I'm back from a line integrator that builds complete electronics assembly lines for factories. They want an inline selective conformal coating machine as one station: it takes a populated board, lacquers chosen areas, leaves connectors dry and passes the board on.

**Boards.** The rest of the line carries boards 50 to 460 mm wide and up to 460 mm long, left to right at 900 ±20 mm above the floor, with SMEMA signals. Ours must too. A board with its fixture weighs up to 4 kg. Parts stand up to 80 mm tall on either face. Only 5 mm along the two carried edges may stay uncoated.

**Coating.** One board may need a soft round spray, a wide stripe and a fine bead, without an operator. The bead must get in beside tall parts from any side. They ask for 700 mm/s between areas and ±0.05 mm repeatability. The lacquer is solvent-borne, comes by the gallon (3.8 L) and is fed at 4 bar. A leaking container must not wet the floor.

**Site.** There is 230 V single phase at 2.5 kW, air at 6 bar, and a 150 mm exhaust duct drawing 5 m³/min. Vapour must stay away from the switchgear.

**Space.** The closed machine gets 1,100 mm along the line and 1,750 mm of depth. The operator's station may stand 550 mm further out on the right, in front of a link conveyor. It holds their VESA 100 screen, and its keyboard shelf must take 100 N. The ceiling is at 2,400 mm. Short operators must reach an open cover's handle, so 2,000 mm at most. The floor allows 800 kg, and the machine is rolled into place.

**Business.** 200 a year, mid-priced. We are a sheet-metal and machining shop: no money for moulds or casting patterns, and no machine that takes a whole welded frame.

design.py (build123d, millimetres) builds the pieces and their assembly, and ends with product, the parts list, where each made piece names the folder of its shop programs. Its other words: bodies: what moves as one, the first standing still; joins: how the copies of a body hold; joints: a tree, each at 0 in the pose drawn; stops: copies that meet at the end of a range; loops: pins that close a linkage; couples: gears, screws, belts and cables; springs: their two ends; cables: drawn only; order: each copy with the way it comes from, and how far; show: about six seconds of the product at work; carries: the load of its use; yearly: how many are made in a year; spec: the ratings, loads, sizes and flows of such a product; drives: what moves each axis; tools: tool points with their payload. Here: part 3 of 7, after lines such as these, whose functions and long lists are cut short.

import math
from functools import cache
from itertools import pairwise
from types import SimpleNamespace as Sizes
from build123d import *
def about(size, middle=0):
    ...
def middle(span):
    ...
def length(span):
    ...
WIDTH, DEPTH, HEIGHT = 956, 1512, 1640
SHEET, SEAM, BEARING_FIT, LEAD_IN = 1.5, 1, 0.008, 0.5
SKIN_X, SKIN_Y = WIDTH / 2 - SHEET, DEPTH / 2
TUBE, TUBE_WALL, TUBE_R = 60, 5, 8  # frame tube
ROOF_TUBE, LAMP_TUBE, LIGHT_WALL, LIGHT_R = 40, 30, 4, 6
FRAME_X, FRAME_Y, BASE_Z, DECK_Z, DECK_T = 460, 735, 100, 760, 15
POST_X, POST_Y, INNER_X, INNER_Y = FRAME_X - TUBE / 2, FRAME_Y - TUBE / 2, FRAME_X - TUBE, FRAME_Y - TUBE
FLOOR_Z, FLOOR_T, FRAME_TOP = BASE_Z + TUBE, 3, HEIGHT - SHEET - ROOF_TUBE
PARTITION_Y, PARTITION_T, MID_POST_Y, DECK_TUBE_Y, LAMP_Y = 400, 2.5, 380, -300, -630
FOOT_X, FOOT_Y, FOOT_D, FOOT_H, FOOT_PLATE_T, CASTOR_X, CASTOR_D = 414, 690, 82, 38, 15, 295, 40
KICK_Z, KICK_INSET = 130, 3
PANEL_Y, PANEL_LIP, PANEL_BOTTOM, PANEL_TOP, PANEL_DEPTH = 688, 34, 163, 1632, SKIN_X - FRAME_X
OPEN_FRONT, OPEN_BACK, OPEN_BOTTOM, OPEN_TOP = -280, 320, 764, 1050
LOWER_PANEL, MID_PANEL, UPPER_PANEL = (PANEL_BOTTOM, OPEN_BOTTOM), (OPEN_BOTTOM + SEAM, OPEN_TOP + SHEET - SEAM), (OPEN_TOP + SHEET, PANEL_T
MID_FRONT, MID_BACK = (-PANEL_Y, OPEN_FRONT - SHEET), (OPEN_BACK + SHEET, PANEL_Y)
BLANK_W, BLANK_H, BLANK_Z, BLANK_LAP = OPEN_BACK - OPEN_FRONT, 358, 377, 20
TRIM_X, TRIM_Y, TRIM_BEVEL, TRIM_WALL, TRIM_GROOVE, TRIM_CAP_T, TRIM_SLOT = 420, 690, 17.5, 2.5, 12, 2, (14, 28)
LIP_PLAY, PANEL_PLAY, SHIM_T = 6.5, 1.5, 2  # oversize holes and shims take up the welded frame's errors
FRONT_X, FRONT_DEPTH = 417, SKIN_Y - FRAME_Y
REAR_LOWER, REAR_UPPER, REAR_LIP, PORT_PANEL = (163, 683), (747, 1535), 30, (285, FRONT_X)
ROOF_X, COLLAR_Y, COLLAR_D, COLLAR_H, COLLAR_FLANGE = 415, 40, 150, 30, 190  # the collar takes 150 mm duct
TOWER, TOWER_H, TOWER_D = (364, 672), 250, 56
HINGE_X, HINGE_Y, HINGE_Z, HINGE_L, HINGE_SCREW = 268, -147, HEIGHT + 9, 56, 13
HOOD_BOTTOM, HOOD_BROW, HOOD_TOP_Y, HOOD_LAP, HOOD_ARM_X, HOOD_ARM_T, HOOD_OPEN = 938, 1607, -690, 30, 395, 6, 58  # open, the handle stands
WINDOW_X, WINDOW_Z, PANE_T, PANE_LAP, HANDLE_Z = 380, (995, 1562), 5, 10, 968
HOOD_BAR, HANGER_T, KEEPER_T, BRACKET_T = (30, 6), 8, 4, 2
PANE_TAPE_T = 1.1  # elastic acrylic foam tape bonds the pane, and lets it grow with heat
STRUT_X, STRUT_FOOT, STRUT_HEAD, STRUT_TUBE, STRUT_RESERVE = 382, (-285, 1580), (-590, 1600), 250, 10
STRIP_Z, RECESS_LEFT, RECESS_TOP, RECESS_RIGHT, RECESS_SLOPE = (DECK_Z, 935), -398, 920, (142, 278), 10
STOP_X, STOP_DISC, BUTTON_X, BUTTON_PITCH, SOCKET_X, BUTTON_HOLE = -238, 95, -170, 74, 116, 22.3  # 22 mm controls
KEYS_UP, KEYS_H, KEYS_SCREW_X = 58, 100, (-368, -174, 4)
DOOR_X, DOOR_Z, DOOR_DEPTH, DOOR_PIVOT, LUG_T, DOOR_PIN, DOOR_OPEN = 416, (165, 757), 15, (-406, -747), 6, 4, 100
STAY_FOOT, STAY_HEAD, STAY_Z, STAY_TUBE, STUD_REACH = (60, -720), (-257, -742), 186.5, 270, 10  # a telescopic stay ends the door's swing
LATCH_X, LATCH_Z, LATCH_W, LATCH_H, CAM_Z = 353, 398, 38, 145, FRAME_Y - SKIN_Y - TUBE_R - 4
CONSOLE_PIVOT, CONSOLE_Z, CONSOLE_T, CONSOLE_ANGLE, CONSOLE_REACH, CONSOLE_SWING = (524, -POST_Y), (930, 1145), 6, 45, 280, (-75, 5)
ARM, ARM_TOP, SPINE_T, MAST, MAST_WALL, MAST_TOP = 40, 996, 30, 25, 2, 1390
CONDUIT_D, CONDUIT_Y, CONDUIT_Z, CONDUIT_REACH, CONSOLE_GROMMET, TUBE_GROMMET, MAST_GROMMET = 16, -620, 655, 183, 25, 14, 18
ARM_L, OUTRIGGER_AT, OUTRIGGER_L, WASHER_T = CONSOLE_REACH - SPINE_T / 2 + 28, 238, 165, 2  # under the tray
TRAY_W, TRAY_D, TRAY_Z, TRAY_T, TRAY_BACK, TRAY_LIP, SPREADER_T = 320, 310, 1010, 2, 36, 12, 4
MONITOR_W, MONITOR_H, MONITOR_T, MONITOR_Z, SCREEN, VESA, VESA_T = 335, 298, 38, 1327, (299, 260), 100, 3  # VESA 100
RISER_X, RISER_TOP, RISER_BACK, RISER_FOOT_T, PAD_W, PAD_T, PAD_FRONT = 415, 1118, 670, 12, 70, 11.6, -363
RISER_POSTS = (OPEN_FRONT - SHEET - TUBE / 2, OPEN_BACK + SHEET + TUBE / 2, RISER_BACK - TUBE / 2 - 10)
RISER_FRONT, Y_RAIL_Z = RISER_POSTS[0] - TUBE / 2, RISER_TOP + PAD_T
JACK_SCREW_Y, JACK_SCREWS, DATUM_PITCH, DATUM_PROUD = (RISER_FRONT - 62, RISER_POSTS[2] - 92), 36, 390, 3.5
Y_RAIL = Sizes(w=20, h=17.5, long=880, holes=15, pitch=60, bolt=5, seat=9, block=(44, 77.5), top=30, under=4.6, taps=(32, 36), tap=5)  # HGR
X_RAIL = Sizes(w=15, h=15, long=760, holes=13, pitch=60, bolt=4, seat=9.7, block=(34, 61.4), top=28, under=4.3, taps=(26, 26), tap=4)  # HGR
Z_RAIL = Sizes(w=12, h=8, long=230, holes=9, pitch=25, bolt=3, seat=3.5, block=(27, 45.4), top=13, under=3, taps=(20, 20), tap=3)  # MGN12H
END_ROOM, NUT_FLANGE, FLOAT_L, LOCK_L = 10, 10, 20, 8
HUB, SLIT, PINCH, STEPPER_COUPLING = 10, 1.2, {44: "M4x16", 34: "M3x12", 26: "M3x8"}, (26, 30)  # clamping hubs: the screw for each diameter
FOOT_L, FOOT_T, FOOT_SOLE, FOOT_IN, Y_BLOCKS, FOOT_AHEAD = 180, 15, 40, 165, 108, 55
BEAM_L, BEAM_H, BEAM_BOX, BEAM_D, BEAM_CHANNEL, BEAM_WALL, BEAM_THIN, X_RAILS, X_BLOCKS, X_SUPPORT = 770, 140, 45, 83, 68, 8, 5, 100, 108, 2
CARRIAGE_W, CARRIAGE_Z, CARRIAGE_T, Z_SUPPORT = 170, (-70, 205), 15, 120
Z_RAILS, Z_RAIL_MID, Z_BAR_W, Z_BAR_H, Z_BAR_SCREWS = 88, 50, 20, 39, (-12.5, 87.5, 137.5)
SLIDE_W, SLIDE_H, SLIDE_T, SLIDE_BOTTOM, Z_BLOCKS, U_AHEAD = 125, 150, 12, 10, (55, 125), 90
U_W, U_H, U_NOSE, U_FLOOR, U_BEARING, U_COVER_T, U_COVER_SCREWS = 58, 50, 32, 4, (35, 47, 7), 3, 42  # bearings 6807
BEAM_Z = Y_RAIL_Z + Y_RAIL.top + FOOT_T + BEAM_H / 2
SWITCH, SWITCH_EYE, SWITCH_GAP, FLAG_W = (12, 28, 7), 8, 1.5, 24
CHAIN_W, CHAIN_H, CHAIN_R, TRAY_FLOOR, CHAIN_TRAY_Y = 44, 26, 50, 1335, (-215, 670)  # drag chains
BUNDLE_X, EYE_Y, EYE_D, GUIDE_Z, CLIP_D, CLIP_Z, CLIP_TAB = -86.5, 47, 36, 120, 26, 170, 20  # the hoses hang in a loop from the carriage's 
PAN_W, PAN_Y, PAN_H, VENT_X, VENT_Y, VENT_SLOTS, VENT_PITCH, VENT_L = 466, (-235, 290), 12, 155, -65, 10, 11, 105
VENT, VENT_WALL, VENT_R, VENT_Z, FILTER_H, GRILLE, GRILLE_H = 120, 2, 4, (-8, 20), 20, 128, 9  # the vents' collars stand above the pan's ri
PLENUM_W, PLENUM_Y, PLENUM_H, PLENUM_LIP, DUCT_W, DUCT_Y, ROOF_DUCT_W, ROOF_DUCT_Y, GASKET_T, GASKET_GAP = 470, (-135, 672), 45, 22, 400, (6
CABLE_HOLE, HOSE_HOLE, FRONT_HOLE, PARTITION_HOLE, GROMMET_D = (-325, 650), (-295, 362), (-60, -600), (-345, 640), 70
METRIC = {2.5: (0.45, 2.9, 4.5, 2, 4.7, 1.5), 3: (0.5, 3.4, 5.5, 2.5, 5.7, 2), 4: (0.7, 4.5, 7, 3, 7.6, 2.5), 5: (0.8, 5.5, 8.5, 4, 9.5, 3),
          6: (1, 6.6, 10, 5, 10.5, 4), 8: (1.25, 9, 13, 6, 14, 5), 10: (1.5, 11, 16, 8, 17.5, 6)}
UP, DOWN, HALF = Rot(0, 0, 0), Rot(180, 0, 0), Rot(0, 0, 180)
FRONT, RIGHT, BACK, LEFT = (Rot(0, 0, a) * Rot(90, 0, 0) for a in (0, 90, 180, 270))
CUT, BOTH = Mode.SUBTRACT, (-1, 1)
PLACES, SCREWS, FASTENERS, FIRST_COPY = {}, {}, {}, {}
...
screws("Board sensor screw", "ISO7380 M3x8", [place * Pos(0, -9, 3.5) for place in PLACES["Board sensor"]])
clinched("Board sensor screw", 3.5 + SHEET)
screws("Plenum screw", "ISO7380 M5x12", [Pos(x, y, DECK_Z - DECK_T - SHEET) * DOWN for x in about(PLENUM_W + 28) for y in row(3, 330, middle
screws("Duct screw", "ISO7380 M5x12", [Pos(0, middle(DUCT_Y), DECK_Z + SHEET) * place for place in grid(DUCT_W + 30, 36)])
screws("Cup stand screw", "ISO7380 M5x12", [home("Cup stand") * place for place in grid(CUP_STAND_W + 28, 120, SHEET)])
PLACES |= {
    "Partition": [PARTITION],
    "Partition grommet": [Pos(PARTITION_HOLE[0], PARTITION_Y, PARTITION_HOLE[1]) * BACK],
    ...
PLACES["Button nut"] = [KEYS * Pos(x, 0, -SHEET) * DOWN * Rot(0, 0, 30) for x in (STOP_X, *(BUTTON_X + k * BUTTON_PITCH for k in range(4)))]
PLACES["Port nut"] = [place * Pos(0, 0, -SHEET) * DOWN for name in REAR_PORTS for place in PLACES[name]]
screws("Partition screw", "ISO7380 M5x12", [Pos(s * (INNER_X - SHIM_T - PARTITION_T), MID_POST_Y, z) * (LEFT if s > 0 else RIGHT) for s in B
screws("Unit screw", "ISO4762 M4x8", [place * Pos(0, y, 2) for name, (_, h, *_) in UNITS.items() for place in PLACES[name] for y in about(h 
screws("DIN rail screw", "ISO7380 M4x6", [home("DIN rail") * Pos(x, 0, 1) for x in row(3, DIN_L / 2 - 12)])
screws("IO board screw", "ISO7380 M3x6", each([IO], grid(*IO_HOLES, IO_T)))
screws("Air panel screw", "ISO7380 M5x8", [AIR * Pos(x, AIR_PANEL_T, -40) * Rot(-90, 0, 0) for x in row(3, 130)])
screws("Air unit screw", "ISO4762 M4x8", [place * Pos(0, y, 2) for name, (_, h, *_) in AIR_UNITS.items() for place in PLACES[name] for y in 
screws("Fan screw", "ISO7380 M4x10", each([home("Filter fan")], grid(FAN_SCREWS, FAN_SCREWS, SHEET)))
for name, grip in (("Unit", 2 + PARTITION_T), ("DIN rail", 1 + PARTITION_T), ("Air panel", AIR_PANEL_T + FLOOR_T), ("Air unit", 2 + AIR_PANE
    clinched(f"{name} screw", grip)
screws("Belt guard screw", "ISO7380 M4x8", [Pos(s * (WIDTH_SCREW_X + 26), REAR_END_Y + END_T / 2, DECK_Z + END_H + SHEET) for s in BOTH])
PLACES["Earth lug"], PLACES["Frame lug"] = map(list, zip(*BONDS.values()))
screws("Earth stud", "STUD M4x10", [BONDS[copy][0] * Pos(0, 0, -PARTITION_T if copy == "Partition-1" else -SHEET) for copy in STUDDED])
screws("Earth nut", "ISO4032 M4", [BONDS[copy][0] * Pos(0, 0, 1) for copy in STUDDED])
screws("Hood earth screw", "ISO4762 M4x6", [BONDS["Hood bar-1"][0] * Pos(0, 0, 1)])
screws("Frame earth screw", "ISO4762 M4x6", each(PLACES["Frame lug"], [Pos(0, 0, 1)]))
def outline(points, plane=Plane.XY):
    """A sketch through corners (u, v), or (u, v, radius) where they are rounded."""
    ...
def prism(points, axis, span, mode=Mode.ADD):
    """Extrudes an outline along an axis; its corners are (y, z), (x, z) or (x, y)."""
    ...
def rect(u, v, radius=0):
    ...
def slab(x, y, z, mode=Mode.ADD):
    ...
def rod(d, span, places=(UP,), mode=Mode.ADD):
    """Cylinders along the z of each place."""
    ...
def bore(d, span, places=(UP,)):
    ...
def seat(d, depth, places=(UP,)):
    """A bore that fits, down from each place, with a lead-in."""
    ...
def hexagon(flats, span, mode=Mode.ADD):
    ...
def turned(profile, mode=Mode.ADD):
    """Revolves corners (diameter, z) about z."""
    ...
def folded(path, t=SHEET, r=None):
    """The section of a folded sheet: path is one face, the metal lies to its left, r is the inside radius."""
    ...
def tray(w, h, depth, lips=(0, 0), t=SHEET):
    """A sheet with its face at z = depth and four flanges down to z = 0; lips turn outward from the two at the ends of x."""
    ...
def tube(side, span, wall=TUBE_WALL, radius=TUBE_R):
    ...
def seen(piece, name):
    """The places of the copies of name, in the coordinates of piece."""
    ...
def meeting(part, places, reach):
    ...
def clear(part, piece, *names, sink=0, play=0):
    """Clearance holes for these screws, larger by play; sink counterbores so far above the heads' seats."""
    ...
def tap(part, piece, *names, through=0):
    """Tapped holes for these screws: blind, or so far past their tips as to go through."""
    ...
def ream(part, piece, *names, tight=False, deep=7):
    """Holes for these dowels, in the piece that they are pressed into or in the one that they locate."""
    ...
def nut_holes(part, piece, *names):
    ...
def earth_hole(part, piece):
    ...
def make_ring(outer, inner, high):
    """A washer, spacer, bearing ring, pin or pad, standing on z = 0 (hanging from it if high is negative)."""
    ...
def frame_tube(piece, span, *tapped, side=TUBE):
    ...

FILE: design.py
def make_hinge_tube():
    with BuildPart() as part:
        tube(ROOF_TUBE, about(2 * (ROOF_X - 2 * SHEET)), LIGHT_WALL, LIGHT_R)
        clear(part, "Hinge tube", "Fixed leaf screw")
        bore(10, (LIGHT_WALL, ROOF_TUBE), seen("Hinge tube", "Fixed leaf screw"))  # the heads pass the lower wall, and bear on the upper one
        tap(part, "Hinge tube", "Frame earth screw", through=3)
    return part.part


def make_foot_plate():
    with BuildPart() as part:
        prism(rect((CASTOR_X - FOOT_X - 35, FRAME_X - FOOT_X - 6), (-35, FRAME_Y - FOOT_Y - 6), 6), "Z", about(FOOT_PLATE_T))
        bore(16, about(FOOT_PLATE_T))
        bore(12, about(FOOT_PLATE_T), [Pos(CASTOR_X - FOOT_X, 0)])
    return part.part


def make_levelling_foot():
    with BuildPart() as part:
        turned([(0, 0), (FOOT_D, 0, 3), (FOOT_D, 10), (FOOT_D - 18, FOOT_H, 5), (16, FOOT_H), (16, BASE_Z + 25), (0, BASE_Z + 25)])
        hexagon(24, (BASE_Z - FOOT_PLATE_T - 8, BASE_Z - FOOT_PLATE_T))  # lock nut
    return part.part


def make_castor():
    """For moving the machine with its feet screwed up; swivel and wheel are one solid."""
    axle = Pos(0, 14, -CASTOR_D / 2 - 20)
    with BuildPart() as part:
        rod(12, (0, FOOT_PLATE_T - 1))
        hexagon(19, (-6, 0))
        rod(52, (-16, -6))
        for side in BOTH:
            prism([(-22, -12), (22, -12), (24, axle.position.Z - 10, 6), (4, axle.position.Z - 10, 6)], "X", about(3, side * 18))
        rod(CASTOR_D, about(28), [axle * RIGHT])
        rod(10, about(44), [axle * RIGHT])
    return part.part


def make_door_lug():
    with BuildPart() as part:
        prism([(-5.5, -5.5, 5), (5.5, -5.5, 5), (5.5, -FRAME_Y - DOOR_PIVOT[1]), (-5.5, -FRAME_Y - DOOR_PIVOT[1])], "Z", (0, LUG_T))
        bore(5, (0, LUG_T))
    return part.part


def make_door_pin():
    """Screwed through its lug from inside the door, which turns on its point."""
    with BuildPart() as part:
        turned([(0, -LUG_T - 3.5), (DOOR_PIN - 0.8, -LUG_T - 3.5), (DOOR_PIN, -LUG_T - 3.1), (DOOR_PIN, -LUG_T), (5, -LUG_T), (5, 0), (8.5, 0), (8.5, 3.5, 0.5), (0, 3.5)])
        hexagon(3, (1, 3.5), CUT)
    return part.part


def make_latch_keeper():
    with BuildPart() as part:
        prism([(0, -25), (0, 25), (-24, 25, 6), (-24, -25, 6)], "Z", (0, KEEPER_T))
    return part.part


def make_strut_hanger():
    with BuildPart() as part:
        prism(rect(about(40), (-30, 10), 4), "Z", (0, HANGER_T))
        bore(6, (0, HANGER_T))
    return part.part

def make_front_floor():
    with BuildPart() as part:
        prism(rect(about(2 * INNER_X - 4), about(INNER_Y + TUBE / 2 - 2), 3), "Z", (0, FLOOR_T))
        clear(part, "Front floor", "Floor screw")
        nut_holes(part, "Front floor", "Air panel nut")
    return part.part


def make_rear_floor():
    with BuildPart() as part:
        prism(rect(about(2 * INNER_X - 4), about(INNER_Y + TUBE / 2 - 2), 3), "Z", (0, FLOOR_T))
        clear(part, "Rear floor", "Floor screw")
    return part.part


# ---- Skin: laser-cut, folded and powder-coated
def kick_strip(piece, half, inner, reach, fixing, *posts):
    with BuildPart() as part:
        prism(folded([(0, KICK_Z - FLOOR_Z), (0, SHEET), (-reach, SHEET)]), "Y", about(2 * half))
        for span in ((inner, half), *posts):  # notches for the posts
            for side in BOTH:
                slab((-reach, -10), sorted(side * y for y in span), (0, SHEET), CUT)
        clear(part, piece, fixing)
    return part.part


def make_side_kick_strip():
    return kick_strip("Side kick strip", PANEL_Y, INNER_Y - 6, 42, "Side kick screw", about(TUBE + 12, MID_POST_Y))


def make_front_kick_strip():
    with BuildPart() as part:
        add(kick_strip("Front kick strip", FRONT_X, INNER_X - 6, 44, "Front kick screw"))
        bore(METRIC[6][1], (FLOOR_Z - STAY_Z, 0), seen("Front kick strip", "Door stay foot stud"))
    return part.part


def lower_panel(piece, *grommets):
    with BuildPart() as part:
        tray(2 * PANEL_Y, length(LOWER_PANEL), PANEL_DEPTH, (PANEL_LIP, PANEL_LIP))
        plate = meeting(part, seen(piece, "Blanking plate"), 1)[0].position
        prism(rect(about(BLANK_W - 2 * BLANK_LAP, plate.X), about(BLANK_H - 2 * BLANK_LAP, plate.Y), 5), "Z", (0, PANEL_DEPTH), CUT)  # way of a pallet return
        bore(4.5, (0, 10), meeting(part, seen(piece, "Blanking stud"), -10))
        clear(part, piece, "Trim screw", play=LIP_PLAY)
        earth_hole(part, piece)
        for name in grommets:
            bore(CONSOLE_GROMMET, (-SHEET, 0), seen(piece, name))
    return part.part


def make_left_lower_panel():
    return lower_panel("Left lower panel")


def make_right_lower_panel():
    return lower_panel("Right lower panel", "Console grommet")


def make_upper_panel():
    with BuildPart() as part:
        tray(2 * PANEL_Y, length(UPPER_PANEL), PANEL_DEPTH, (PANEL_LIP, PANEL_LIP))
        clear(part, "Upper panel", "Trim screw", play=LIP_PLAY)
        earth_hole(part, "Upper panel")
    return part.part


def mid_panel(piece, span):
    with BuildPart() as part:
        tray(length(span), length(MID_PANEL), PANEL_DEPTH, (PANEL_LIP, 0))
        clear(part, piece, "Trim screw", play=LIP_PLAY)
        bore(2.7, (-6, 0), meeting(part, seen(piece, "Liner tapping screw"), 6))
    return part.part


def make_front_mid_panel():
    return mid_panel("Front mid panel", MID_FRONT)


def make_rear_mid_panel():
    return mid_panel("Rear mid panel", MID_BACK)


def make_blanking_plate():
    with BuildPart() as part:
        prism(rect(about(BLANK_W), about(BLANK_H), 2), "Z", (0, SHEET))
        bore(4, (0, SHEET), grid(BLANK_W - BLANK_LAP, BLANK_H - BLANK_LAP))
    return part.part


def make_tunnel_liner():
    half, low = (OPEN_BACK - OPEN_FRONT) / 2, OPEN_BOTTOM + SEAM - OPEN_TOP
    with BuildPart() as part:
        prism(folded([(-half, low), (-half, 0), (half, 0), (half, low)]), "X", (RISER_X - TUBE / 2 - SKIN_X, 0))
        clear(part, "Tunnel liner", "Liner screw")
        bore(4, (-6, 0), meeting(part, seen("Tunnel liner", "Liner tapping screw"), 6))
    return part.part


def trim_section():
    """About the post's axis: an outer wall round the corner, and a groove for the screw heads whose floor presses on the panels' lips."""
    x0, x1, y0, y1, wall, bevel = TRIM_X - POST_X, SKIN_X - POST_X, TRIM_Y - POST_Y, SKIN_Y - POST_Y, TRIM_WALL, TRIM_BEVEL
    floor, half, inset = TUBE / 2 + SHEET, TRIM_GROOVE / 2, 1
    return [(x0, TUBE / 2 + 1), (x0, y1), (x1 - bevel, y1), (x1, y1 - bevel), (x1, half), (floor + 3, half), (floor + 3, -half), (x1, -half), (x1, y0), (x1 - wall, y0),
            (x1 - wall, -half - wall), (floor, -half - wall), (floor, half + wall), (x1 - wall, half + wall), (x1 - wall, y1 - bevel - inset), (x1 - bevel - inset, y1 - wall),
            (x0 + wall, y1 - wall), (x0 + wall, TUBE / 2 + 1)]


def corner_trim(piece, side):
    span = about(HEIGHT - TRIM_CAP_T - KICK_Z)
    bevel = Pos(side * (SKIN_X - POST_X - TRIM_BEVEL / 2), SKIN_Y - POST_Y - TRIM_BEVEL / 2, span[0] + TRIM_SLOT[1] / 2) * Rot(0, 0, -45 * side) * BACK
    with BuildPart() as part:
        prism([(side * x, y) for x, y in trim_section()], "Z", span)
        clear(part, piece, "Trim screw")
        bore(TRIM_SLOT[0], (-6, 1), [bevel])  # the notch at the foot is a drilled hole
    return part.part


def make_corner_trim():
    return corner_trim("Corner trim", 1)


def make_mirrored_corner_trim():
    return corner_trim("Mirrored corner trim", -1)


def make_trim_cap():
    corners = trim_section()
    with BuildPart() as part:
        prism([(corners[0][0], corners[8][1]), *corners[1:4], corners[8]], "Z", about(TRIM_CAP_T))
    return part.part


def make_trim_strip():
    """Hides the trim's screws; held by tape."""
    with BuildPart() as part:
        slab(about(SKIN_Y - TRIM_BEVEL - TRIM_Y), about(HEIGHT - KICK_Z), (0, SHEET))
    return part.part


def make_console_strip():
    with BuildPart() as part:
        slab(about(SKIN_Y - TRIM_BEVEL - TRIM_Y), about(HEIGHT - KICK_Z), (0, SHEET))
        clear(part, "Console strip", "Console bracket screw")
    return part.part


def make_rear_upper_panel():
    with BuildPart() as part:
        tray(length(REAR_UPPER), 2 * FRONT_X, FRONT_DEPTH, (REAR_LIP, REAR_LIP))
        clear(part, "Rear upper panel", "Rear panel screw", play=PANEL_PLAY)
        earth_hole(part, "Rear upper panel")
    return part.part


def make_roof():
    back, drop = FRAME_Y + SHEET - HINGE_Y, -ROOF_TUBE
    with BuildPart() as part:
        prism(folded([(ROOF_X, drop), (ROOF_X, 0), (-ROOF_X, 0), (-ROOF_X, drop)]), "Y", (SEAM, back - 3 * SHEET))
        prism(folded([(back, drop), (back, 0), (back - 40, 0)]), "X", about(2 * ROOF_X - 6 * SHEET))
        bore(COLLAR_D + 0.5, (-SHEET, 0), [Pos(0, COLLAR_Y - HINGE_Y)])
        bore(22.5, (-SHEET, 0), seen("Roof", "Light tower"))
        bore(4, (0, SHEET), seen("Roof", "Collar stud"))
        bore(TUBE_GROMMET, (-SHEET, 0), seen("Roof", "Tap grommet")[:1])
        clear(part, "Roof", "Fixed leaf screw", "Roof screw")
        earth_hole(part, "Roof")
    return part.part


def make_collar():
    with BuildPart() as part:
        rod(COLLAR_D, (0, COLLAR_H + SHEET))
        bore(COLLAR_D - 2 * SHEET, (0, COLLAR_H + SHEET))
    return part.part


def make_collar_flange():
    with BuildPart() as part:
        rod(COLLAR_FLANGE, (0, SHEET))
        bore(COLLAR_D - 6, (0, SHEET))
        bore(4.5, (0, 10), seen("Collar flange", "Collar stud"))
    return part.part


def make_light_tower():
    with BuildPart() as part:
        prism(rect(about(64), about(64), 3), "Z", (0, 12))
        turned([(12, -14), (22, -14), (22, 48), (32, 50), (32, 70), (22, 72), (22, 104), (TOWER_D, 104, 3), (TOWER_D, 158), (0, 158), (0, 100), (12, 100)])
        rod(22, about(36), [Pos(0, 0, 60) * RIGHT])  # folding knuckle
        bore(12, (-14, 100))
    return part.part


def make_tower_lens():
    with BuildPart() as part:
        turned([(TOWER_D - 4, 158), (TOWER_D, 158), (TOWER_D, TOWER_H, 3), (0, TOWER_H), (0, TOWER_H - 3), (TOWER_D - 4, TOWER_H - 3)])
    return part.part


def make_lock_nut(d, flats, high):
    with BuildPart() as part:
        hexagon(flats, (0, high))
        bore(d, (0, high))
    return part.part


def hinge_leaf(side, knuckles):
    floor = HEIGHT - HINGE_Z
    with BuildPart() as part:
        prism([(side * 8.3, floor), (side * 19, floor), (side * 19, 4, 3), (side * 8.3, 4)], "X", about(HINGE_L))
        for span in knuckles:
            rod(16, span, [RIGHT])
            slab(span, sorted((0, side * 9)), (-5, 4))
        bore(5, (floor, 2), [Pos(x, side * HINGE_SCREW) for x in about(HINGE_L - 20)])
        if side > 0:
            rod(6, about(HINGE_L), [RIGHT])
        else:
            bore(6.1, about(HINGE_L), [RIGHT])
    return part.part


def make_hinge_fixed_leaf():
    return hinge_leaf(1, [(-HINGE_L / 2, -HINGE_L / 4), (HINGE_L / 4, HINGE_L / 2)])


def make_hinge_moving_leaf():
    return hinge_leaf(-1, [about(HINGE_L / 2 - 0.2)])


def make_hood_top():
    front = HOOD_TOP_Y - HINGE_Y
    with BuildPart() as part:
        prism(folded([(ROOF_X, -ROOF_TUBE + 3), (ROOF_X, 0), (-ROOF_X, 0), (-ROOF_X, -ROOF_TUBE + 3)]), "Y", (front + 110, -SEAM))
        slab(about(2 * ROOF_X - 6 * SHEET), (front + 100, front + 110), (-SHEET, 0))
        slab(about(2 * ROOF_X), (front, front + 105), (-SHEET, 0))
        bore(4, (0, SHEET), seen("Hood top", "Hood stud"))
        clear(part, "Hood top", "Moving leaf screw")
    return part.part


def make_hood_front():
    brow, top, lap = HOOD_BROW - HOOD_BOTTOM, HEIGHT - SHEET - HOOD_BOTTOM, HOOD_TOP_Y + SKIN_Y
    with BuildPart() as part:
        prism(folded([(lap + HOOD_LAP, top), (lap - 2, top), (0, brow), (0, 0), (FRONT_DEPTH - 3, 0)]), "X", about(2 * FRONT_X - 6 * SHEET))
        prism(folded([(-FRONT_X, FRONT_DEPTH - 3), (-FRONT_X, 0), (FRONT_X, 0), (FRONT_X, FRONT_DEPTH - 3)]), "Z", (3 * SHEET, brow - 3 * SHEET))
        prism(rect(about(2 * WINDOW_X), [z - HOOD_BOTTOM for z in WINDOW_Z], 4), "Y", (0, SHEET), CUT)
        bore(4.5, (0, 10), seen("Hood front", "Hood stud"))
        clear(part, "Hood front", "Handle screw")
    return part.part


def make_hood_arm():
    """An L inside each end of the hood, welded to its front and to the hinge bar."""
    brow, top, lap, back = HOOD_BROW - HOOD_BOTTOM, HEIGHT - SHEET - HOOD_BOTTOM, HOOD_TOP_Y + SKIN_Y, HINGE_Y + SKIN_Y - 2
    with BuildPart() as part:
        prism([(SHEET, 40), (SHEET, brow - 3), (lap, top - SHEET - 2), (lap + HOOD_LAP + 3, top - SHEET - 2), (lap + HOOD_LAP + 3, top), (back - 30, top), (back - 30, top - 6), (back, top - 6),
               (back, top - 30, 5), (220, top - 58, 30), (lap, top - 58, 12), (lap - 14, brow - 190, 30), (16, 40, 3)], "X", about(HOOD_ARM_T))
        bore(6, about(HOOD_ARM_T), [Pos(0, STRUT_HEAD[0] + SKIN_Y, STRUT_HEAD[1] - HOOD_BOTTOM) * RIGHT])
    return part.part


def make_hood_bar():
    with BuildPart() as part:
        slab(*map(about, HOOD_BAR), about(2 * HOOD_ARM_X + 20))
        clear(part, "Hood bar", "Moving leaf screw")
        tap(part, "Hood bar", "Hood earth screw", through=3)
    return part.part


def make_hood_pane():
    with BuildPart() as part:
        prism(rect(about(2 * (WINDOW_X + PANE_LAP)), about(length(WINDOW_Z) + 2 * PANE_LAP), 6), "Z", (0, PANE_T))
    return part.part


def make_pane_tape():
    """Four lengths, butted at the corners of the pane's lap."""
    with BuildPart() as part:
        prism(rect(about(2 * (WINDOW_X + PANE_LAP)), about(length(WINDOW_Z) + 2 * PANE_LAP), 6), "Z", (0, PANE_TAPE_T))
        prism(rect(about(2 * WINDOW_X), about(length(WINDOW_Z))), "Z", (0, PANE_TAPE_T), CUT)
    return part.part


HANDLE_SECTION = [(0, -7), (0, 16), (-24, 16, 9), (-24, -14, 2), (-19, -14, 2), (-19, 8, 3), (-14, 8, 1), (-14, -7, 1)]


def make_hood_handle():
    with BuildPart() as part:
        prism(HANDLE_SECTION, "X", about(2 * FRONT_X - 6))
        tap(part, "Hood handle", "Handle screw")
    return part.part


def make_strut_tube(long, stroke):
    with BuildPart() as part:
        rod(16, about(7), [RIGHT])
        rod(7, (7, 20))
        rod(15, (18, long))
        bore(11, (long - 18 - stroke - STRUT_RESERVE, long - 10))
        bore(6.1, (long - 10, long))
        bore(8.1, about(7), [RIGHT])
    return part.part


def make_strut_rod(tube_long, stroke, shut):
    piston = tube_long - 18 - stroke
    with BuildPart() as part:
        rod(10.9, (piston, piston + 8))
        rod(6, (piston, shut - 7))
        rod(16, about(7), [Pos(0, 0, shut) * RIGHT])
        bore(8.1, about(7), [Pos(0, 0, shut) * RIGHT])
    return part.part


def make_strut_stud(reach):
    with BuildPart() as part:
        turned([(0, -reach - 6), (6, -reach - 6), (6, -reach), (12, -reach), (12, -3.6), (8, -3.6), (8, 3.6), (12, 3.6), (12, 6), (0, 6)])
    return part.part


def make_control_fascia():
    high, top = length(STRIP_Z), RECESS_TOP - DECK_Z
    with BuildPart() as part:
        prism(folded([(60, high), (0, high), (0, 0)]), "X", about(2 * INNER_X - 4))
        prism(folded([(-FRONT_X, FRONT_DEPTH - 1), (-FRONT_X, 0), (FRONT_X, 0), (FRONT_X, FRONT_DEPTH - 1)]), "Z", (0, high - 3 * SHEET))
        prism([(RECESS_LEFT, 0), (RECESS_RIGHT[1], 0), (RECESS_RIGHT[0], top, 2), (RECESS_LEFT, top, 2)], "Y", (0, SHEET), CUT)
    return part.part


def pan_depth(z):
    """How far the sloping pan lies behind the fascia's face, z above the deck."""
    return 2 * SHEET + z * math.tan(math.radians(RECESS_SLOPE))


def make_control_pan():
    top = length(STRIP_Z) - SHEET
    with BuildPart() as part:
        prism(folded([(pan_depth(top), top), (pan_depth(0), 0), (50, 0)]), "X", (RECESS_LEFT - SHEET, RECESS_RIGHT[1] + 20))
        keys = seen("Control pan", "Button plate")[0]
        extrude(outline(rect((STOP_X - 40, SOCKET_X + 22), about(48), 4), Plane(keys)), -6, mode=CUT)
        clear(part, "Control pan", "Control pan screw")
        nut_holes(part, "Control pan", "Button plate nut")
    return part.part


def cheek(lean):
    low, high, stretch = 26, RECESS_TOP - DECK_Z + 8, 1 / math.cos(math.radians(lean))
    with BuildPart() as part:
        prism([(0, low * stretch), (pan_depth(low) - SHEET, low * stretch), (pan_depth(high) - SHEET, high * stretch), (0, high * stretch)], "X", (0, SHEET))
    return part.part


def make_left_cheek():
    return cheek(0)


def make_right_cheek():
    return cheek(RECESS_LEAN)


def make_button_plate():
    low, high = about(KEYS_H)
    with BuildPart() as part:
        prism([(RECESS_LEFT + 12, low, 3), (KEYS_RIGHT[0], low, 3), (KEYS_RIGHT[1], high, 3), (RECESS_LEFT + 12, high, 3)], "Z", (-SHEET, 0))
        bore(BUTTON_HOLE, (-SHEET, 0), [Pos(x, 0) for x in (STOP_X, *(BUTTON_X + k * BUTTON_PITCH for k in range(4)))])
        prism(rect(about(8, SOCKET_X), about(15), 1), "Z", (-SHEET, 0), CUT)
        clear(part, "Button plate", "Button plate screw", "USB screw")
    return part.part


def make_stop_button():
    with BuildPart() as part:
        turned([(0, -46), (22, -46), (22, 0), (30, 0), (30, 16), (60, 16, 2), (60, 34, 7), (0, 36)])
    return part.part


def make_push_button():
    with BuildPart() as part:
        turned([(0, -40), (22, -40), (22, 0), (30, 0), (28, 7), (22, 7), (22, 10, 2), (0, 10)])
    return part.part


def make_usb_socket():
    with BuildPart() as part:
        prism(rect(about(12), about(38), 3), "Z", (-22, 0))
        slab(about(5), about(12.5), (-10, 0), CUT)
        bore(3, (-7, 0), [Pos(0, y) for y in about(28)])
    return part.part


def make_door():
    w, h = 2 * DOOR_X, length(DOOR_Z)
    with BuildPart() as part:
        tray(w, h, DOOR_DEPTH)
        for side in BOTH:  # room for the lugs
            slab((-w / 2, 3 * SHEET - w / 2), sorted((side * (h / 2 - 14), side * h / 2)), (0, DOOR_DEPTH), CUT)
        bore(DOOR_PIN + 0.3, (-LUG_T - 4, -LUG_T), seen("Door", "Door pin"))
        earth_hole(part, "Door")
        bore(22.5, (-SHEET, 0), seen("Door", "Latch body"))
        clear(part, "Door", "Latch screw")
    return part.part


def make_stay_lug():
    skin = SHEET - SKIN_Y - STAY_HEAD[1]
    with BuildPart() as part:
        prism([(-25, skin), (25, skin), (25, 9, 8), (-25, 9, 8)], "Z", (0, LUG_T))
        bore(6, (0, LUG_T))
    return part.part


def make_latch_body():
    with BuildPart() as part:
        prism(rect(about(LATCH_W), (-18, LATCH_H - 18), 3), "Z", (0, 10))
        prism(rect(about(22), (16, LATCH_H - 32), 4), "Z", (10, 20))
        rod(22, (-28, 0))
        bore(14.1, (-28, 10))
        bore(4, (0, 9), [Pos(0, y) for y in (30, LATCH_H - 35)])
        prism([(0, 0), (0, -10), (10, -10), (10, 0)], "Z", (0, 4), CUT)  # a quarter turn for the spindle's peg
        slab((-1.5, 0), (-10, 0), (0, 4), CUT)
        slab((0, 10), (0, 1.5), (0, 4), CUT)
    return part.part


def make_latch_spindle():
    with BuildPart() as part:
        turned([(0, CAM_Z), (18, CAM_Z), (18, -28.1), (14, -28.1), (14, 10.1), (18, 10.1), (18, 14), (0, 14)])
        slab((0, 9), about(3), (0.5, 3.5))  # peg
        prism(rect(about(3), about(22), 1), "Z", (14, 34))  # key
        slab(about(7), about(7), (CAM_Z - 3.8, CAM_Z))
        bore(5, (CAM_Z - 4, CAM_Z + 8))
    return part.part


def make_latch_cam():
    with BuildPart() as part:
        prism([(-9, -8, 6), (40, -8, 4), (40, 8, 4), (-9, 8, 6)], "Z", (CAM_Z - 4, CAM_Z))
        slab(about(7.05), about(7.05), (CAM_Z - 4, CAM_Z), CUT)
    return part.part


def make_console_bracket():
    half, reach = length(CONSOLE_Z) / 2, CONSOLE_PIVOT[0] - WIDTH / 2
    with BuildPart() as part:
        prism(folded([(reach + 16, half), (0, half), (0, -half), (reach + 16, -half)], CONSOLE_T, 8), "Y", about(ARM))
        bore(10.2, (-half, half), [Pos(reach, 0)])
        clear(part, "Console bracket", "Console bracket screw")
        tap(part, "Console bracket", "Console stop screw", through=1)
    return part.part


def make_console_spine():
    half = length(CONSOLE_Z) / 2 - CONSOLE_T - WASHER_T
    with BuildPart() as part:
        slab(about(SPINE_T), about(ARM), (-half, half))
        ends = [Pos(0, 0, half), Pos(0, 0, -half) * DOWN]
        bore(8, (-16, 0), ends)
        bore(6.8, (-20, 0), ends)
    return part.part


def make_console_pin():
    with BuildPart() as part:
        turned([(0, -21), (8, -21), (8, -8), (10, -8), (10, 2), (16, 2), (16, 8.3), (14.6, 9), (0, 9)])
        hexagon(5, (5, 9), CUT)
    return part.part


def make_console_arm():
    with BuildPart() as part:
        tube(ARM, (0, ARM_L), LIGHT_WALL, LIGHT_R)
        bore(CONSOLE_GROMMET, (-LIGHT_WALL, 0), seen("Console arm", "Arm grommet"))
        bore(MAST_GROMMET, (-LIGHT_WALL, 0), seen("Console arm", "Mast grommet"))  # the monitor's cable rises in the mast
    return part.part


def make_console_outrigger():
    """Carries the tray's far corner."""
    with BuildPart() as part:
        tube(ARM, (0, OUTRIGGER_L), LIGHT_WALL, LIGHT_R)
    return part.part


def make_tube_plug(side, wall, radius, hole=0):
    with BuildPart() as part:
        prism(rect(about(side), about(side), radius), "Z", (0, 3))
        prism(rect(about(side - 2 * wall), about(side - 2 * wall), radius - wall), "Z", (-10, 0))
        bore(hole or side - 2 * wall - 4, (-10, 3 if hole else 0))
    return part.part


def make_console_mast():
    with BuildPart() as part:
        tube(MAST, (0, MAST_TOP - ARM_TOP), MAST_WALL, MAST_WALL + 1)
    return part.part


def make_monitor_plate():
    with BuildPart() as part:
        prism(rect(about(VESA + 20), about(VESA + 20), 8), "Z", (0, VESA_T))
        clear(part, "Monitor plate", "Monitor screw")
    return part.part


def make_monitor():
    with BuildPart() as part:
        prism(rect(about(MONITOR_W - 80), about(MONITOR_H - 80), 12), "Z", (0, 20))
        prism(rect(about(MONITOR_W), about(MONITOR_H), 5), "Z", (20, MONITOR_T))
        slab(*(about(side + 3) for side in SCREEN), (MONITOR_T - 3, MONITOR_T), CUT)
        bore(4, (0, 10), grid(VESA, VESA))
    return part.part


def make_pad(x, y, high, radius=0):
    with BuildPart() as part:
        prism(rect(about(x), about(y), radius), "Z", (0, high))
    return part.part


def make_keyboard_tray():
    half, t = TRAY_W / 2, TRAY_T
    with BuildPart() as part:
        prism(folded([(half, -TRAY_LIP), (half, 0), (-half, 0), (-half, -TRAY_LIP)], t), "Y", (3 * t - TRAY_D, 0))
        prism(folded([(-TRAY_D, TRAY_LIP - t), (-TRAY_D, -t), (40 - TRAY_D, -t)], t), "X", about(TRAY_W - 6 * t))
        slab(about(MAST + 4), (-TRAY_BACK - MAST / 2 - 2, 0), (-t, 0), CUT)
        clear(part, "Keyboard tray", "Tray screw")
    return part.part


def make_tray_spreader():
    """Carries the tray out to its edges."""
    with BuildPart() as part:
        prism(rect(about(TRAY_W - 10), (20 - TRAY_D, -4), 8), "Z", (-SPREADER_T, 0))
        slab(about(MAST + 4), (-TRAY_BACK - MAST / 2 - 2, 0), (-SPREADER_T, 0), CUT)
        clear(part, "Tray spreader", "Tray screw")
    return part.part


def make_keyboard():
    with BuildPart() as part:
        prism(rect(about(210), about(126), 5), "Z", (0, 12))
        with Locations((0, 0, 13.5)), GridLocations(17, 19, 12, 6):
            Box(14, 16, 3)
    return part.part


def make_mouse():
    with BuildPart() as part:
        prism(rect(about(36), about(66), 14), "Z", (0, 18))
        fillet(part.faces().sort_by(Axis.Z)[-1].edges(), 9)
    return part.part


def make_roof_switch():
    with BuildPart() as part:
        prism(rect(about(24), about(64), 3), "Z", (0, 5))
        prism(rect(about(24), about(40), 3), "Z", (5, 36))
        bore(4.5, (0, 5), [Pos(0, y) for y in about(52)])
    return part.part


def make_lamp():
    with BuildPart() as part:
        slab(about(364), about(22), (0, 3))
        prism([(-13, 0), (13, 0), (13, 28, 10), (-13, 28, 10)], "X", about(334))
        bore(4.5, (0, 3), [Pos(x, 0) for x in about(350)])
    return part.part


# ---- Deck and risers
def make_deck():
    with BuildPart() as part:
        prism(rect(about(2 * FRAME_X - 10), about(2 * FRAME_Y - 10)), "Z", (0, DECK_T))
        for i in BOTH:
            for j in BOTH:
                slab(sorted((i * (INNER_X - 0.5), i * FRAME_X)), sorted((j * (INNER_Y - 0.5), j * FRAME_Y)), (0, DECK_T), CUT)
            prism(rect(about(VENT + 2, i * VENT_X), about(VENT + 2, VENT_Y), VENT_R), "Z", (0, DECK_T), CUT)
        prism(rect(about(DUCT_W - 8), about(length(DUCT_Y) - 6, middle(DUCT_Y)), 10), "Z", (0, DECK_T), CUT)
        bore(GROMMET_D, (0, DECK_T), [Pos(*hole) for hole in (CABLE_HOLE, HOSE_HOLE, FRONT_HOLE)])
        tap(part, "Deck", "Riser screw", "End bracket screw", "Plenum screw", "Duct screw", "Cup stand screw", "Control pan screw", through=8)
        tap(part, "Deck", "Frame earth screw", through=DECK_T)
        tap(part, "Deck", "Width switch screw")
        ream(part, "Deck", "Riser dowel", tight=True, deep=DECK_T)
    return part.part


def make_grommet(wall, d=GROMMET_D):
    """Its second lip, which snaps through the hole, is left off."""
    with BuildPart() as part:
        turned([(d - 8, -wall), (d, -wall), (d, 0), (d + 10, 0), (d + 10, 3, 1), (d - 8, 3, 2)])
    return part.part


def make_riser_beam():
    return frame_tube("Riser beam", (RISER_FRONT, RISER_BACK - 10))


def riser_post(piece, *tapped):
    return frame_tube(piece, (0, RISER_TOP - TUBE - DECK_Z - RISER_FOOT_T), *tapped)


def make_riser_front_post():
    return riser_post("Riser front post", "Liner screw")


def make_riser_middle_post():
    return riser_post("Riser middle post", "Liner screw")


def make_riser_rear_post():
    return riser_post("Riser rear post")


def riser_foot(piece, span):
    with BuildPart() as part:
        prism(rect(about(TUBE), span, 4), "Z", (0, RISER_FOOT_T))
        clear(part, piece, "Riser screw")
        tap(part, piece, "Jack screw", through=1)
        ream(part, piece, "Riser dowel", deep=RISER_FOOT_T)
    return part.part


def make_riser_front_foot():
    return riser_foot("Riser front foot", (JACK_SCREW_Y[0] - RISER_POSTS[0] - 16, TUBE / 2))


def make_riser_rear_foot():
    return riser_foot("Riser rear foot", (-TUBE / 2, RISER_BACK - RISER_POSTS[1]))


def rail_pad(piece, *tapped):
    """Drilled, tapped and ground flat once its riser is welded; the seat is masked from the paint."""
    with BuildPart() as part:
        slab(about(PAD_W), (PAD_FRONT, RISER_BACK - 10), (0, PAD_T))
        tap(part, piece, "Y rail screw", *tapped, through=10)
        tap(part, piece, "Rail cover screw")
        if piece == "Left rail pad":
            ream(part, piece, "Y bracket dowel", "Rail datum", tight=True, deep=PAD_T)
    return part.part


def make_left_rail_pad():
    return rail_pad("Left rail pad", "Y support screw", "Y bracket screw")


def make_right_rail_pad():
    return rail_pad("Right rail pad", "Y switch screw")


def make_y_rail_cover():
    with BuildPart() as part:
        prism(rect(about(Y_RAIL.long - 10), (-40, Y_RAIL.top + PAD_T / 2 - 3), 4), "Z", (0, SHEET))
        clear(part, "Y rail cover", "Rail cover screw")
    return part.part


# ---- Bought guides, screws and motors
def rail_section(rail, play=0):
    w, h = rail.w / 2 + play, rail.h + play
    side = [(w, -play), (w, 0.3 * h), (w - 0.15 * rail.w, 0.45 * h), (w - 0.15 * rail.w, 0.6 * h), (w, 0.75 * h), (w, h)]
    return side + [(-x, y) for x, y in side[::-1]]


def make_rail(rail):
    with BuildPart() as part:
        prism(rail_section(rail), "Z", about(rail.long))
        holes = [Pos(0, 0, z) * Rot(-90, 0, 0) for z in row(rail.holes, rail.pitch)]
        bore(METRIC[rail.bolt][1], (0, rail.h), holes)
        bore(METRIC[rail.bolt][2] + 0.5, (rail.seat, rail.h), holes)
    return part.part


def make_block(rail):
    w, long = rail.block
    with BuildPart() as part:
        slab(about(w), (rail.under, rail.top), about(0.68 * long))
        slab(about(w - 1), (rail.under, rail.top - 1), about(long))  # end caps and wipers
        prism(rail_section(rail, 0.04), "Z", about(long), CUT)
        bore(rail.tap, (-rail.tap - 1.5, 0), [Rot(-90, 0, 0) * p for p in grid(*rail.taps, rail.top)])
    return part.part


def make_motor(motor):
    """Stator, bearings' housings and encoder cap; the face is at z = 0."""
    half, notch = motor.side / 2, motor.circle / 2 / math.sqrt(2) - METRIC[motor.bolt][2] / 2 - 1
    with BuildPart() as part:
        prism(rect(about(motor.side), about(motor.side), 3), "Z", (-motor.flange, 0))
        prism([p for k in range(4) for x, y in ((half, -notch), (half, notch), (notch, notch)) for p in [((x, y), (-y, x), (-x, -y), (y, -x))[k]]], "Z", (-0.78 * motor.long, -motor.flange))
        rod(0.86 * motor.side, (-motor.long, -0.78 * motor.long))
        rod(motor.spigot, (0, 2.5))
        for z in (-0.9, -0.62):  # encoder and power sockets
            slab(about(16), (0, half + 9), about(14, z * motor.long))
        bore(METRIC[motor.bolt][1], (-motor.flange, 0), ring(motor.circle, 4))
        bore(motor.shaft + 0.08, (-0.85 * motor.long, 2.5))
        bore(0.5 * motor.side + 0.6, (-0.66 * motor.long - 0.05, -0.2 * motor.long + 0.05))
    return part.part


def make_rotor(motor):
    with BuildPart() as part:
        rod(motor.shaft, (1 - 0.85 * motor.long, motor.out))
        rod(0.5 * motor.side, (-0.66 * motor.long, -0.2 * motor.long))
    return part.part


def make_ball_screw(drive):
    """With its ends machined to suit the supports; the ball track is left plain."""
    with BuildPart() as part:
        turned([(0, drive.neck - drive.stub_l), (drive.stub, drive.neck - drive.stub_l), (drive.stub, drive.neck), (drive.journal, drive.neck), (drive.journal, 3), (drive.d, 3),
                (drive.d, drive.span + 5), (drive.far, drive.span + 5), (drive.far, drive.span + 16), (0, drive.span + 16)])
    return part.part


def make_ball_nut(drive):
    body, flange, flats, long = drive.nut
    with BuildPart() as part:
        rod(flange, (0, NUT_FLANGE))
        slab(about(flange), about(flats), (0, NUT_FLANGE), Mode.INTERSECT)
        rod(body - 0.02, (NUT_FLANGE, long))
        bore(drive.d + 0.06, (0, long))
        bore(METRIC[drive.nut_bolt][1], (0, NUT_FLANGE), ring(drive.circle, 4))
    return part.part


def support(drive, span, rows):
    shoulder, boss = drive.seat - drive.h, drive.pitch - METRIC[drive.bolt][2] - 2
    slab(about(drive.wide), (-drive.h, shoulder), span)
    slab(about(boss), (shoulder, drive.high - drive.h), span)
    bore(METRIC[drive.bolt][1], (-drive.h, shoulder), [Pos(x, 0, z) * Rot(-90, 0, 0) for x in about(drive.pitch) for z in rows])


def make_fixed_support(drive):
    """Holds the outer rings of a pair of angular-contact bearings."""
    with BuildPart() as part:
        support(drive, (-drive.thick, 0), about(drive.rows, -drive.thick / 2))
        bore(drive.journal + 6.08, (-drive.thick, 0))
        for z in about(10, -drive.thick / 2):
            bore(drive.journal + 11, about(5.1, z))
    return part.part


def make_fixed_bearings(drive):
    with BuildPart() as part:
        rod(drive.journal + 6, (-drive.thick - 2, 3))
        for z in about(10, -drive.thick / 2):
            rod(drive.journal + 10.9, about(5, z))
        bore(drive.journal, (-drive.thick - 2, 3))
    return part.part


def make_floating_support(drive):
    with BuildPart() as part:
        support(drive, (0, FLOAT_L), [FLOAT_L / 2])
        bore(drive.d + 1, (0, 5))
        bore(drive.far + 6.08, (5, FLOAT_L))
    return part.part


def make_floating_bearing(drive):
    with BuildPart() as part:
        rod(drive.far + 6, (5, 14))
        bore(drive.far - BEARING_FIT, (5, 14))
    return part.part


def pinch_hub(outer, span, place, size):
    """The slit of a clamping hub and the way of its screw."""
    d = float(size[1:].split("x")[0])
    slab((0, outer / 2), about(SLIT), span, CUT)
    bore(METRIC[d][2] + 0.5, (0, outer), [place])
    bore(METRIC[d][1], (-place.position.Y, 0), [place])
    bore(d, (-outer, 0), [place])


def make_coupling(outer, long, first, second, step, hexagonal=False):
    """A clamping disc coupling: the first bore up to step, the second beyond."""
    with BuildPart() as part:
        rod(outer, (0, long))
        bore(first, (0, step))
        if hexagonal:
            hexagon(second, (step, long), CUT)
        else:
            bore(second, (step, long))
        for place, hub, relief in zip(pinch_places(outer, long), ((0, HUB), (long - HUB, long)), (HUB, long - HUB - SLIT)):
            pinch_hub(outer, hub, place, PINCH[outer])
            slab((0, outer / 2), about(outer), (relief, relief + SLIT), CUT)
    return part.part


def make_drive_coupling(drive):
    return make_coupling(*drive.coupling, drive.motor.shaft, drive.stub, drive.coupling[1] - drive.stub_l)


def make_switch():
    w, long, high = SWITCH
    with BuildPart() as part:
        slab(about(w), about(long), (0, high / 2))
        slab(about(w), (-4, long / 2), (0, high))
        bore(3.4, (0, high), [Pos(0, -9)])
    return part.part


def make_chain_end():
    """The end link of a drag chain, with its fixing holes; the chain leaves toward +x."""
    with BuildPart() as part:
        prism([(-12, 0), (30, 0, 12), (30, CHAIN_H, 12), (4, CHAIN_H), (-12, 8)], "Y", about(CHAIN_W))
        slab((-12, 30), about(CHAIN_W - 4), (3, CHAIN_H - 1.5), CUT)
        slab((-12, 8), about(CHAIN_W - 4), (3, CHAIN_H), CUT)
        bore(8, about(CHAIN_W), [Pos(17, 0, CHAIN_H / 2) * FRONT])
        bore(3.4, (0, 3), [Pos(0, y) for y in about(20)])
    return part.part


# ---- Milled and anodised pieces of the three screw drives
def motor_bracket(axis):
    drive = DRIVES[axis]
    half, low, inner = drive.motor.side / 2 + 1, -drive.h - drive.base, drive.face + drive.upright
    with BuildPart() as part:
        prism([(low, 0), (-drive.h, 0), (-drive.h, inner), (half, inner), (half, drive.face), (low, drive.face)], "X", about(2 * half))
        seat(drive.motor.spigot + 0.04, 4, [Pos(0, 0, drive.face) * DOWN])
        bore(drive.coupling[0] + 4, (drive.face, inner))
        clear(part, f"{axis} motor bracket", f"{axis} support screw", f"{axis} bracket screw")
        tap(part, f"{axis} motor bracket", f"{axis} motor screw")
        ream(part, f"{axis} motor bracket", f"{axis} bracket dowel", deep=min(drive.base, 10))
    return part.part


def pedestal(axis):
    drive = DRIVES[axis]
    with BuildPart() as part:
        slab(about(drive.wide), (-drive.h - drive.base, -drive.h), (0, FLOAT_L))
        clear(part, f"{axis} pedestal", f"{axis} support screw")
    return part.part


def nut_housing(axis):
    drive = DRIVES[axis]
    wide, long, below = drive.house
    with BuildPart() as part:
        slab(about(wide), (-below, drive.nut[0] / 2 + 6), about(long))
        seat(drive.nut[0], long, [Pos(0, 0, -long / 2) * DOWN])
        tap(part, f"{axis} nut housing", f"{axis} nut screw", f"{axis} housing screw")
    return part.part


def make_y_motor_bracket():
    return motor_bracket("Y")


def make_x_motor_bracket():
    return motor_bracket("X")


def make_z_motor_bracket():
    return motor_bracket("Z")


def make_y_pedestal():
    return pedestal("Y")


def make_x_pedestal():
    return pedestal("X")


def make_z_pedestal():
    return pedestal("Z")


def make_y_nut_housing():
    return nut_housing("Y")


def make_x_nut_housing():
    return nut_housing("X")


def make_z_nut_housing():
    return nut_housing("Z")


def bridge_foot(inward):
    """A sole for two blocks, and a tongue that reaches in under the beam."""
    half, (front, back) = FOOT_L / 2, (FOOT_AHEAD - BEAM_D, FOOT_AHEAD)
    corners = [(-PAD_W / 2, -half, 5), (FOOT_SOLE, -half, 5), (FOOT_SOLE, front, 10), (FOOT_IN, front, 5), (FOOT_IN, back, 5), (FOOT_SOLE, back, 10), (FOOT_SOLE, half, 5), (-PAD_W / 2, half, 5)]
    prism([(inward * x, y, r) for x, y, r in corners], "Z", (0, FOOT_T))


def make_left_bridge_foot():
    with BuildPart() as part:
        bridge_foot(1)
        clear(part, "Left bridge foot", "Y block screw", "Beam screw", "Y housing screw", sink=7)
        ream(part, "Left bridge foot", "Beam dowel", tight=True, deep=FOOT_T)
    return part.part


def make_right_bridge_foot():
    with BuildPart() as part:
        bridge_foot(-1)
        clear(part, "Right bridge foot", "Y block screw", "Beam screw", sink=7)
        tap(part, "Right bridge foot", "Y flag screw")
    return part.part

def beam_section(stock=0):
    """Outline and hollow (y, z) of the extrusion; stock is left on the rails' faces."""
    h, c, wall = BEAM_H / 2, BEAM_CHANNEL / 2, BEAM_WALL
    outer = [(0, h), (-BEAM_D - stock, h), (-BEAM_D - stock, c), (-BEAM_BOX, c)]
    hollow = [(-BEAM_THIN, h - wall), (wall - BEAM_D, h - wall), (wall - BEAM_D, c + BEAM_THIN), (wall - BEAM_BOX, c + BEAM_THIN)]
    return [half + [(y, -z) for y, z in half[::-1]] for half in (outer, hollow)]


def make_bridge_beam():
    outer, hollow = beam_section()
    with BuildPart() as part:
        prism(outer, "X", about(BEAM_L))
        prism(hollow, "X", about(BEAM_L), CUT)
        tap(part, "Bridge beam", "X rail screw", "X support screw", "X bracket screw", "Beam screw", "X switch screw", "X chain screw", "Y driver screw", through=4)
        ream(part, "Bridge beam", "X bracket dowel", tight=True, deep=BEAM_WALL)
        ream(part, "Bridge beam", "Beam dowel", deep=BEAM_WALL)
    return part.part


def make_carriage():
    with BuildPart() as part:
        prism(rect(about(CARRIAGE_W), CARRIAGE_Z, 6), "Y", (-CARRIAGE_T, 0))
        clear(part, "Carriage", "X block screw", "X housing screw", sink=7)
        tap(part, "Carriage", "Z bar screw", "Z support screw", "Z bracket screw", "X flag screw", "X driver screw", "Manifold screw", "Hose clip screw", through=10)
        ream(part, "Carriage", "Z bar dowel", "Z bracket dowel", tight=True, deep=CARRIAGE_T)
    return part.part


def make_z_rail_bar():
    with BuildPart() as part:
        slab(about(Z_BAR_W), (-Z_BAR_H, 0), about(Z_RAIL.long))
        clear(part, "Z rail bar", "Z bar screw", sink=11)
        tap(part, "Z rail bar", "Z rail screw")
        ream(part, "Z rail bar", "Z bar dowel")
        holes = [PLACES["Z rail bar"][1].inverse() * place for place in PLACES["Z switch screw"]]
        bore(3, (-9, 0), holes)
        bore(2.5, (-10.5, 0), holes)
    return part.part


def make_z_slide():
    with BuildPart() as part:
        prism(rect(about(SLIDE_W), (0, SLIDE_H), 6), "Y", (-SLIDE_T, 0))
        clear(part, "Z slide", "Z block screw", "Z housing screw", "U housing screw", sink=7)
        tap(part, "Z slide", "Z flag screw", "Hose guide screw")
        ream(part, "Z slide", "U housing dowel", tight=True, deep=SLIDE_T)
    return part.part


def make_y_buffer():
    return make_pad(40, 12, END_ROOM + 5)


def make_y_flag():
    drop = Y_RAIL.top + FOOT_T / 2 - SWITCH[2] - SWITCH_GAP
    with BuildPart() as part:
        prism(folded([(7, SHEET), (-drop, SHEET), (-drop, 1 - SWITCH[0])]), "X", about(FLAG_W))
        clear(part, "Y flag", "Y flag screw")
    return part.part


def make_x_flag():
    drop = 22 - SWITCH[2] - SWITCH_GAP
    with BuildPart() as part:
        prism(folded([(-drop, X_RAIL.top + 15), (-drop, 0), (7, 0)]), "X", about(FLAG_W))
        clear(part, "X flag", "X flag screw")
    return part.part


def make_z_flag():
    with BuildPart() as part:
        prism(rect((-6, SLIDE_T / 2 + Z_RAIL.top + Z_BAR_H / 2 + 6), about(FLAG_W), 2), "Z", (0, SHEET))
        clear(part, "Z flag", "Z flag screw")
    return part.part


def make_hose_guide():
    eye = HOSE_EYE.position
    with BuildPart() as part:
        prism(folded([(-32, 0), (0, 0), (0, eye.Z + EYE_D / 2 + 7)], BRACKET_T), "X", (-6, eye.X + EYE_D / 2 + 7))
        bore(EYE_D, about(6), [HOSE_EYE])
        clear(part, "Hose guide", "Hose guide screw")
    return part.part


def make_hose_clip():
    axis = Pos(0, 0, CLIP_D / 2 + SHEET) * FRONT
    with BuildPart() as part:
        rod(CLIP_D + 2 * SHEET, about(12), [axis])
        slab((0, CLIP_TAB + 6), about(12), (0, SHEET))
        bore(CLIP_D + 0.2, about(12), [axis])
        clear(part, "Hose clip", "Hose clip screw")
    return part.part


def make_chain_tray():
    high = FRAME_TOP - TUBE - TRAY_FLOOR
    with BuildPart() as part:
        prism(folded([(45, high), (0, high), (0, 0), (CHAIN_W + 11, 0)]), "Y", CHAIN_TRAY_Y)
        clear(part, "Chain tray", "Chain tray screw")
        nut_holes(part, "Chain tray", "Y chain nut")
    return part.part


def make_y_chain_driver():
    top = TRAY_FLOOR + SHEET + CHAIN_RISE - BEAM_Z - BEAM_H / 2
    with BuildPart() as part:
        prism(folded([(BEAM_L / 2 - POST_X - 18, top - 2), (0, top - 2), (0, 0), (32, 0)], BRACKET_T), "Y", about(36))
        clear(part, "Y chain driver", "Y driver screw")
        nut_holes(part, "Y chain driver", "Y chain end nut")
    return part.part


def make_x_chain_driver():
    with BuildPart() as part:
        prism(folded([(0, 30), (0, -2), (BEAM_D + X_RAIL.top - 2, -2)], BRACKET_T), "X", about(36))
        clear(part, "X chain driver", "X driver screw")
        nut_holes(part, "X chain driver", "X chain end nut")
    return part.part


# ---- U axis
def make_u_housing():
    with BuildPart() as part:
        prism([(-U_W / 2, -U_NOSE, 3), (U_W / 2, -U_NOSE, 3), (U_W / 2, U_AHEAD - SLIDE_T), (-U_W / 2, U_AHEAD - SLIDE_T)], "Z", (0, U_H))
        seat(U_BEARING[1], U_H - U_FLOOR, [Pos(0, 0, U_H)])
        bore(U_BEARING[1] - 5, (0, U_H))
        tap(part, "U housing", "U housing screw", "U cover screw", "U switch screw", "Head cover screw", "Shelf screw")
        ream(part, "U housing", "U housing dowel")
    return part.part


def make_u_spacer():
    """Faced at assembly until the cover nips both outer rings; the lock nut then preloads the inner ones."""
    return make_ring(U_BEARING[1] - 0.2, U_BEARING[1] - 5, U_H - U_FLOOR - 2 * U_BEARING[2])


def make_u_bearing_cover():
    with BuildPart() as part:
        prism(rect(about(U_W - 4), about(U_W - 4), 5), "Z", (0, U_COVER_T))
        bore(U_BEARING[1] - 4, (0, U_COVER_T))
        clear(part, "U bearing cover", "U cover screw")
    return part.part
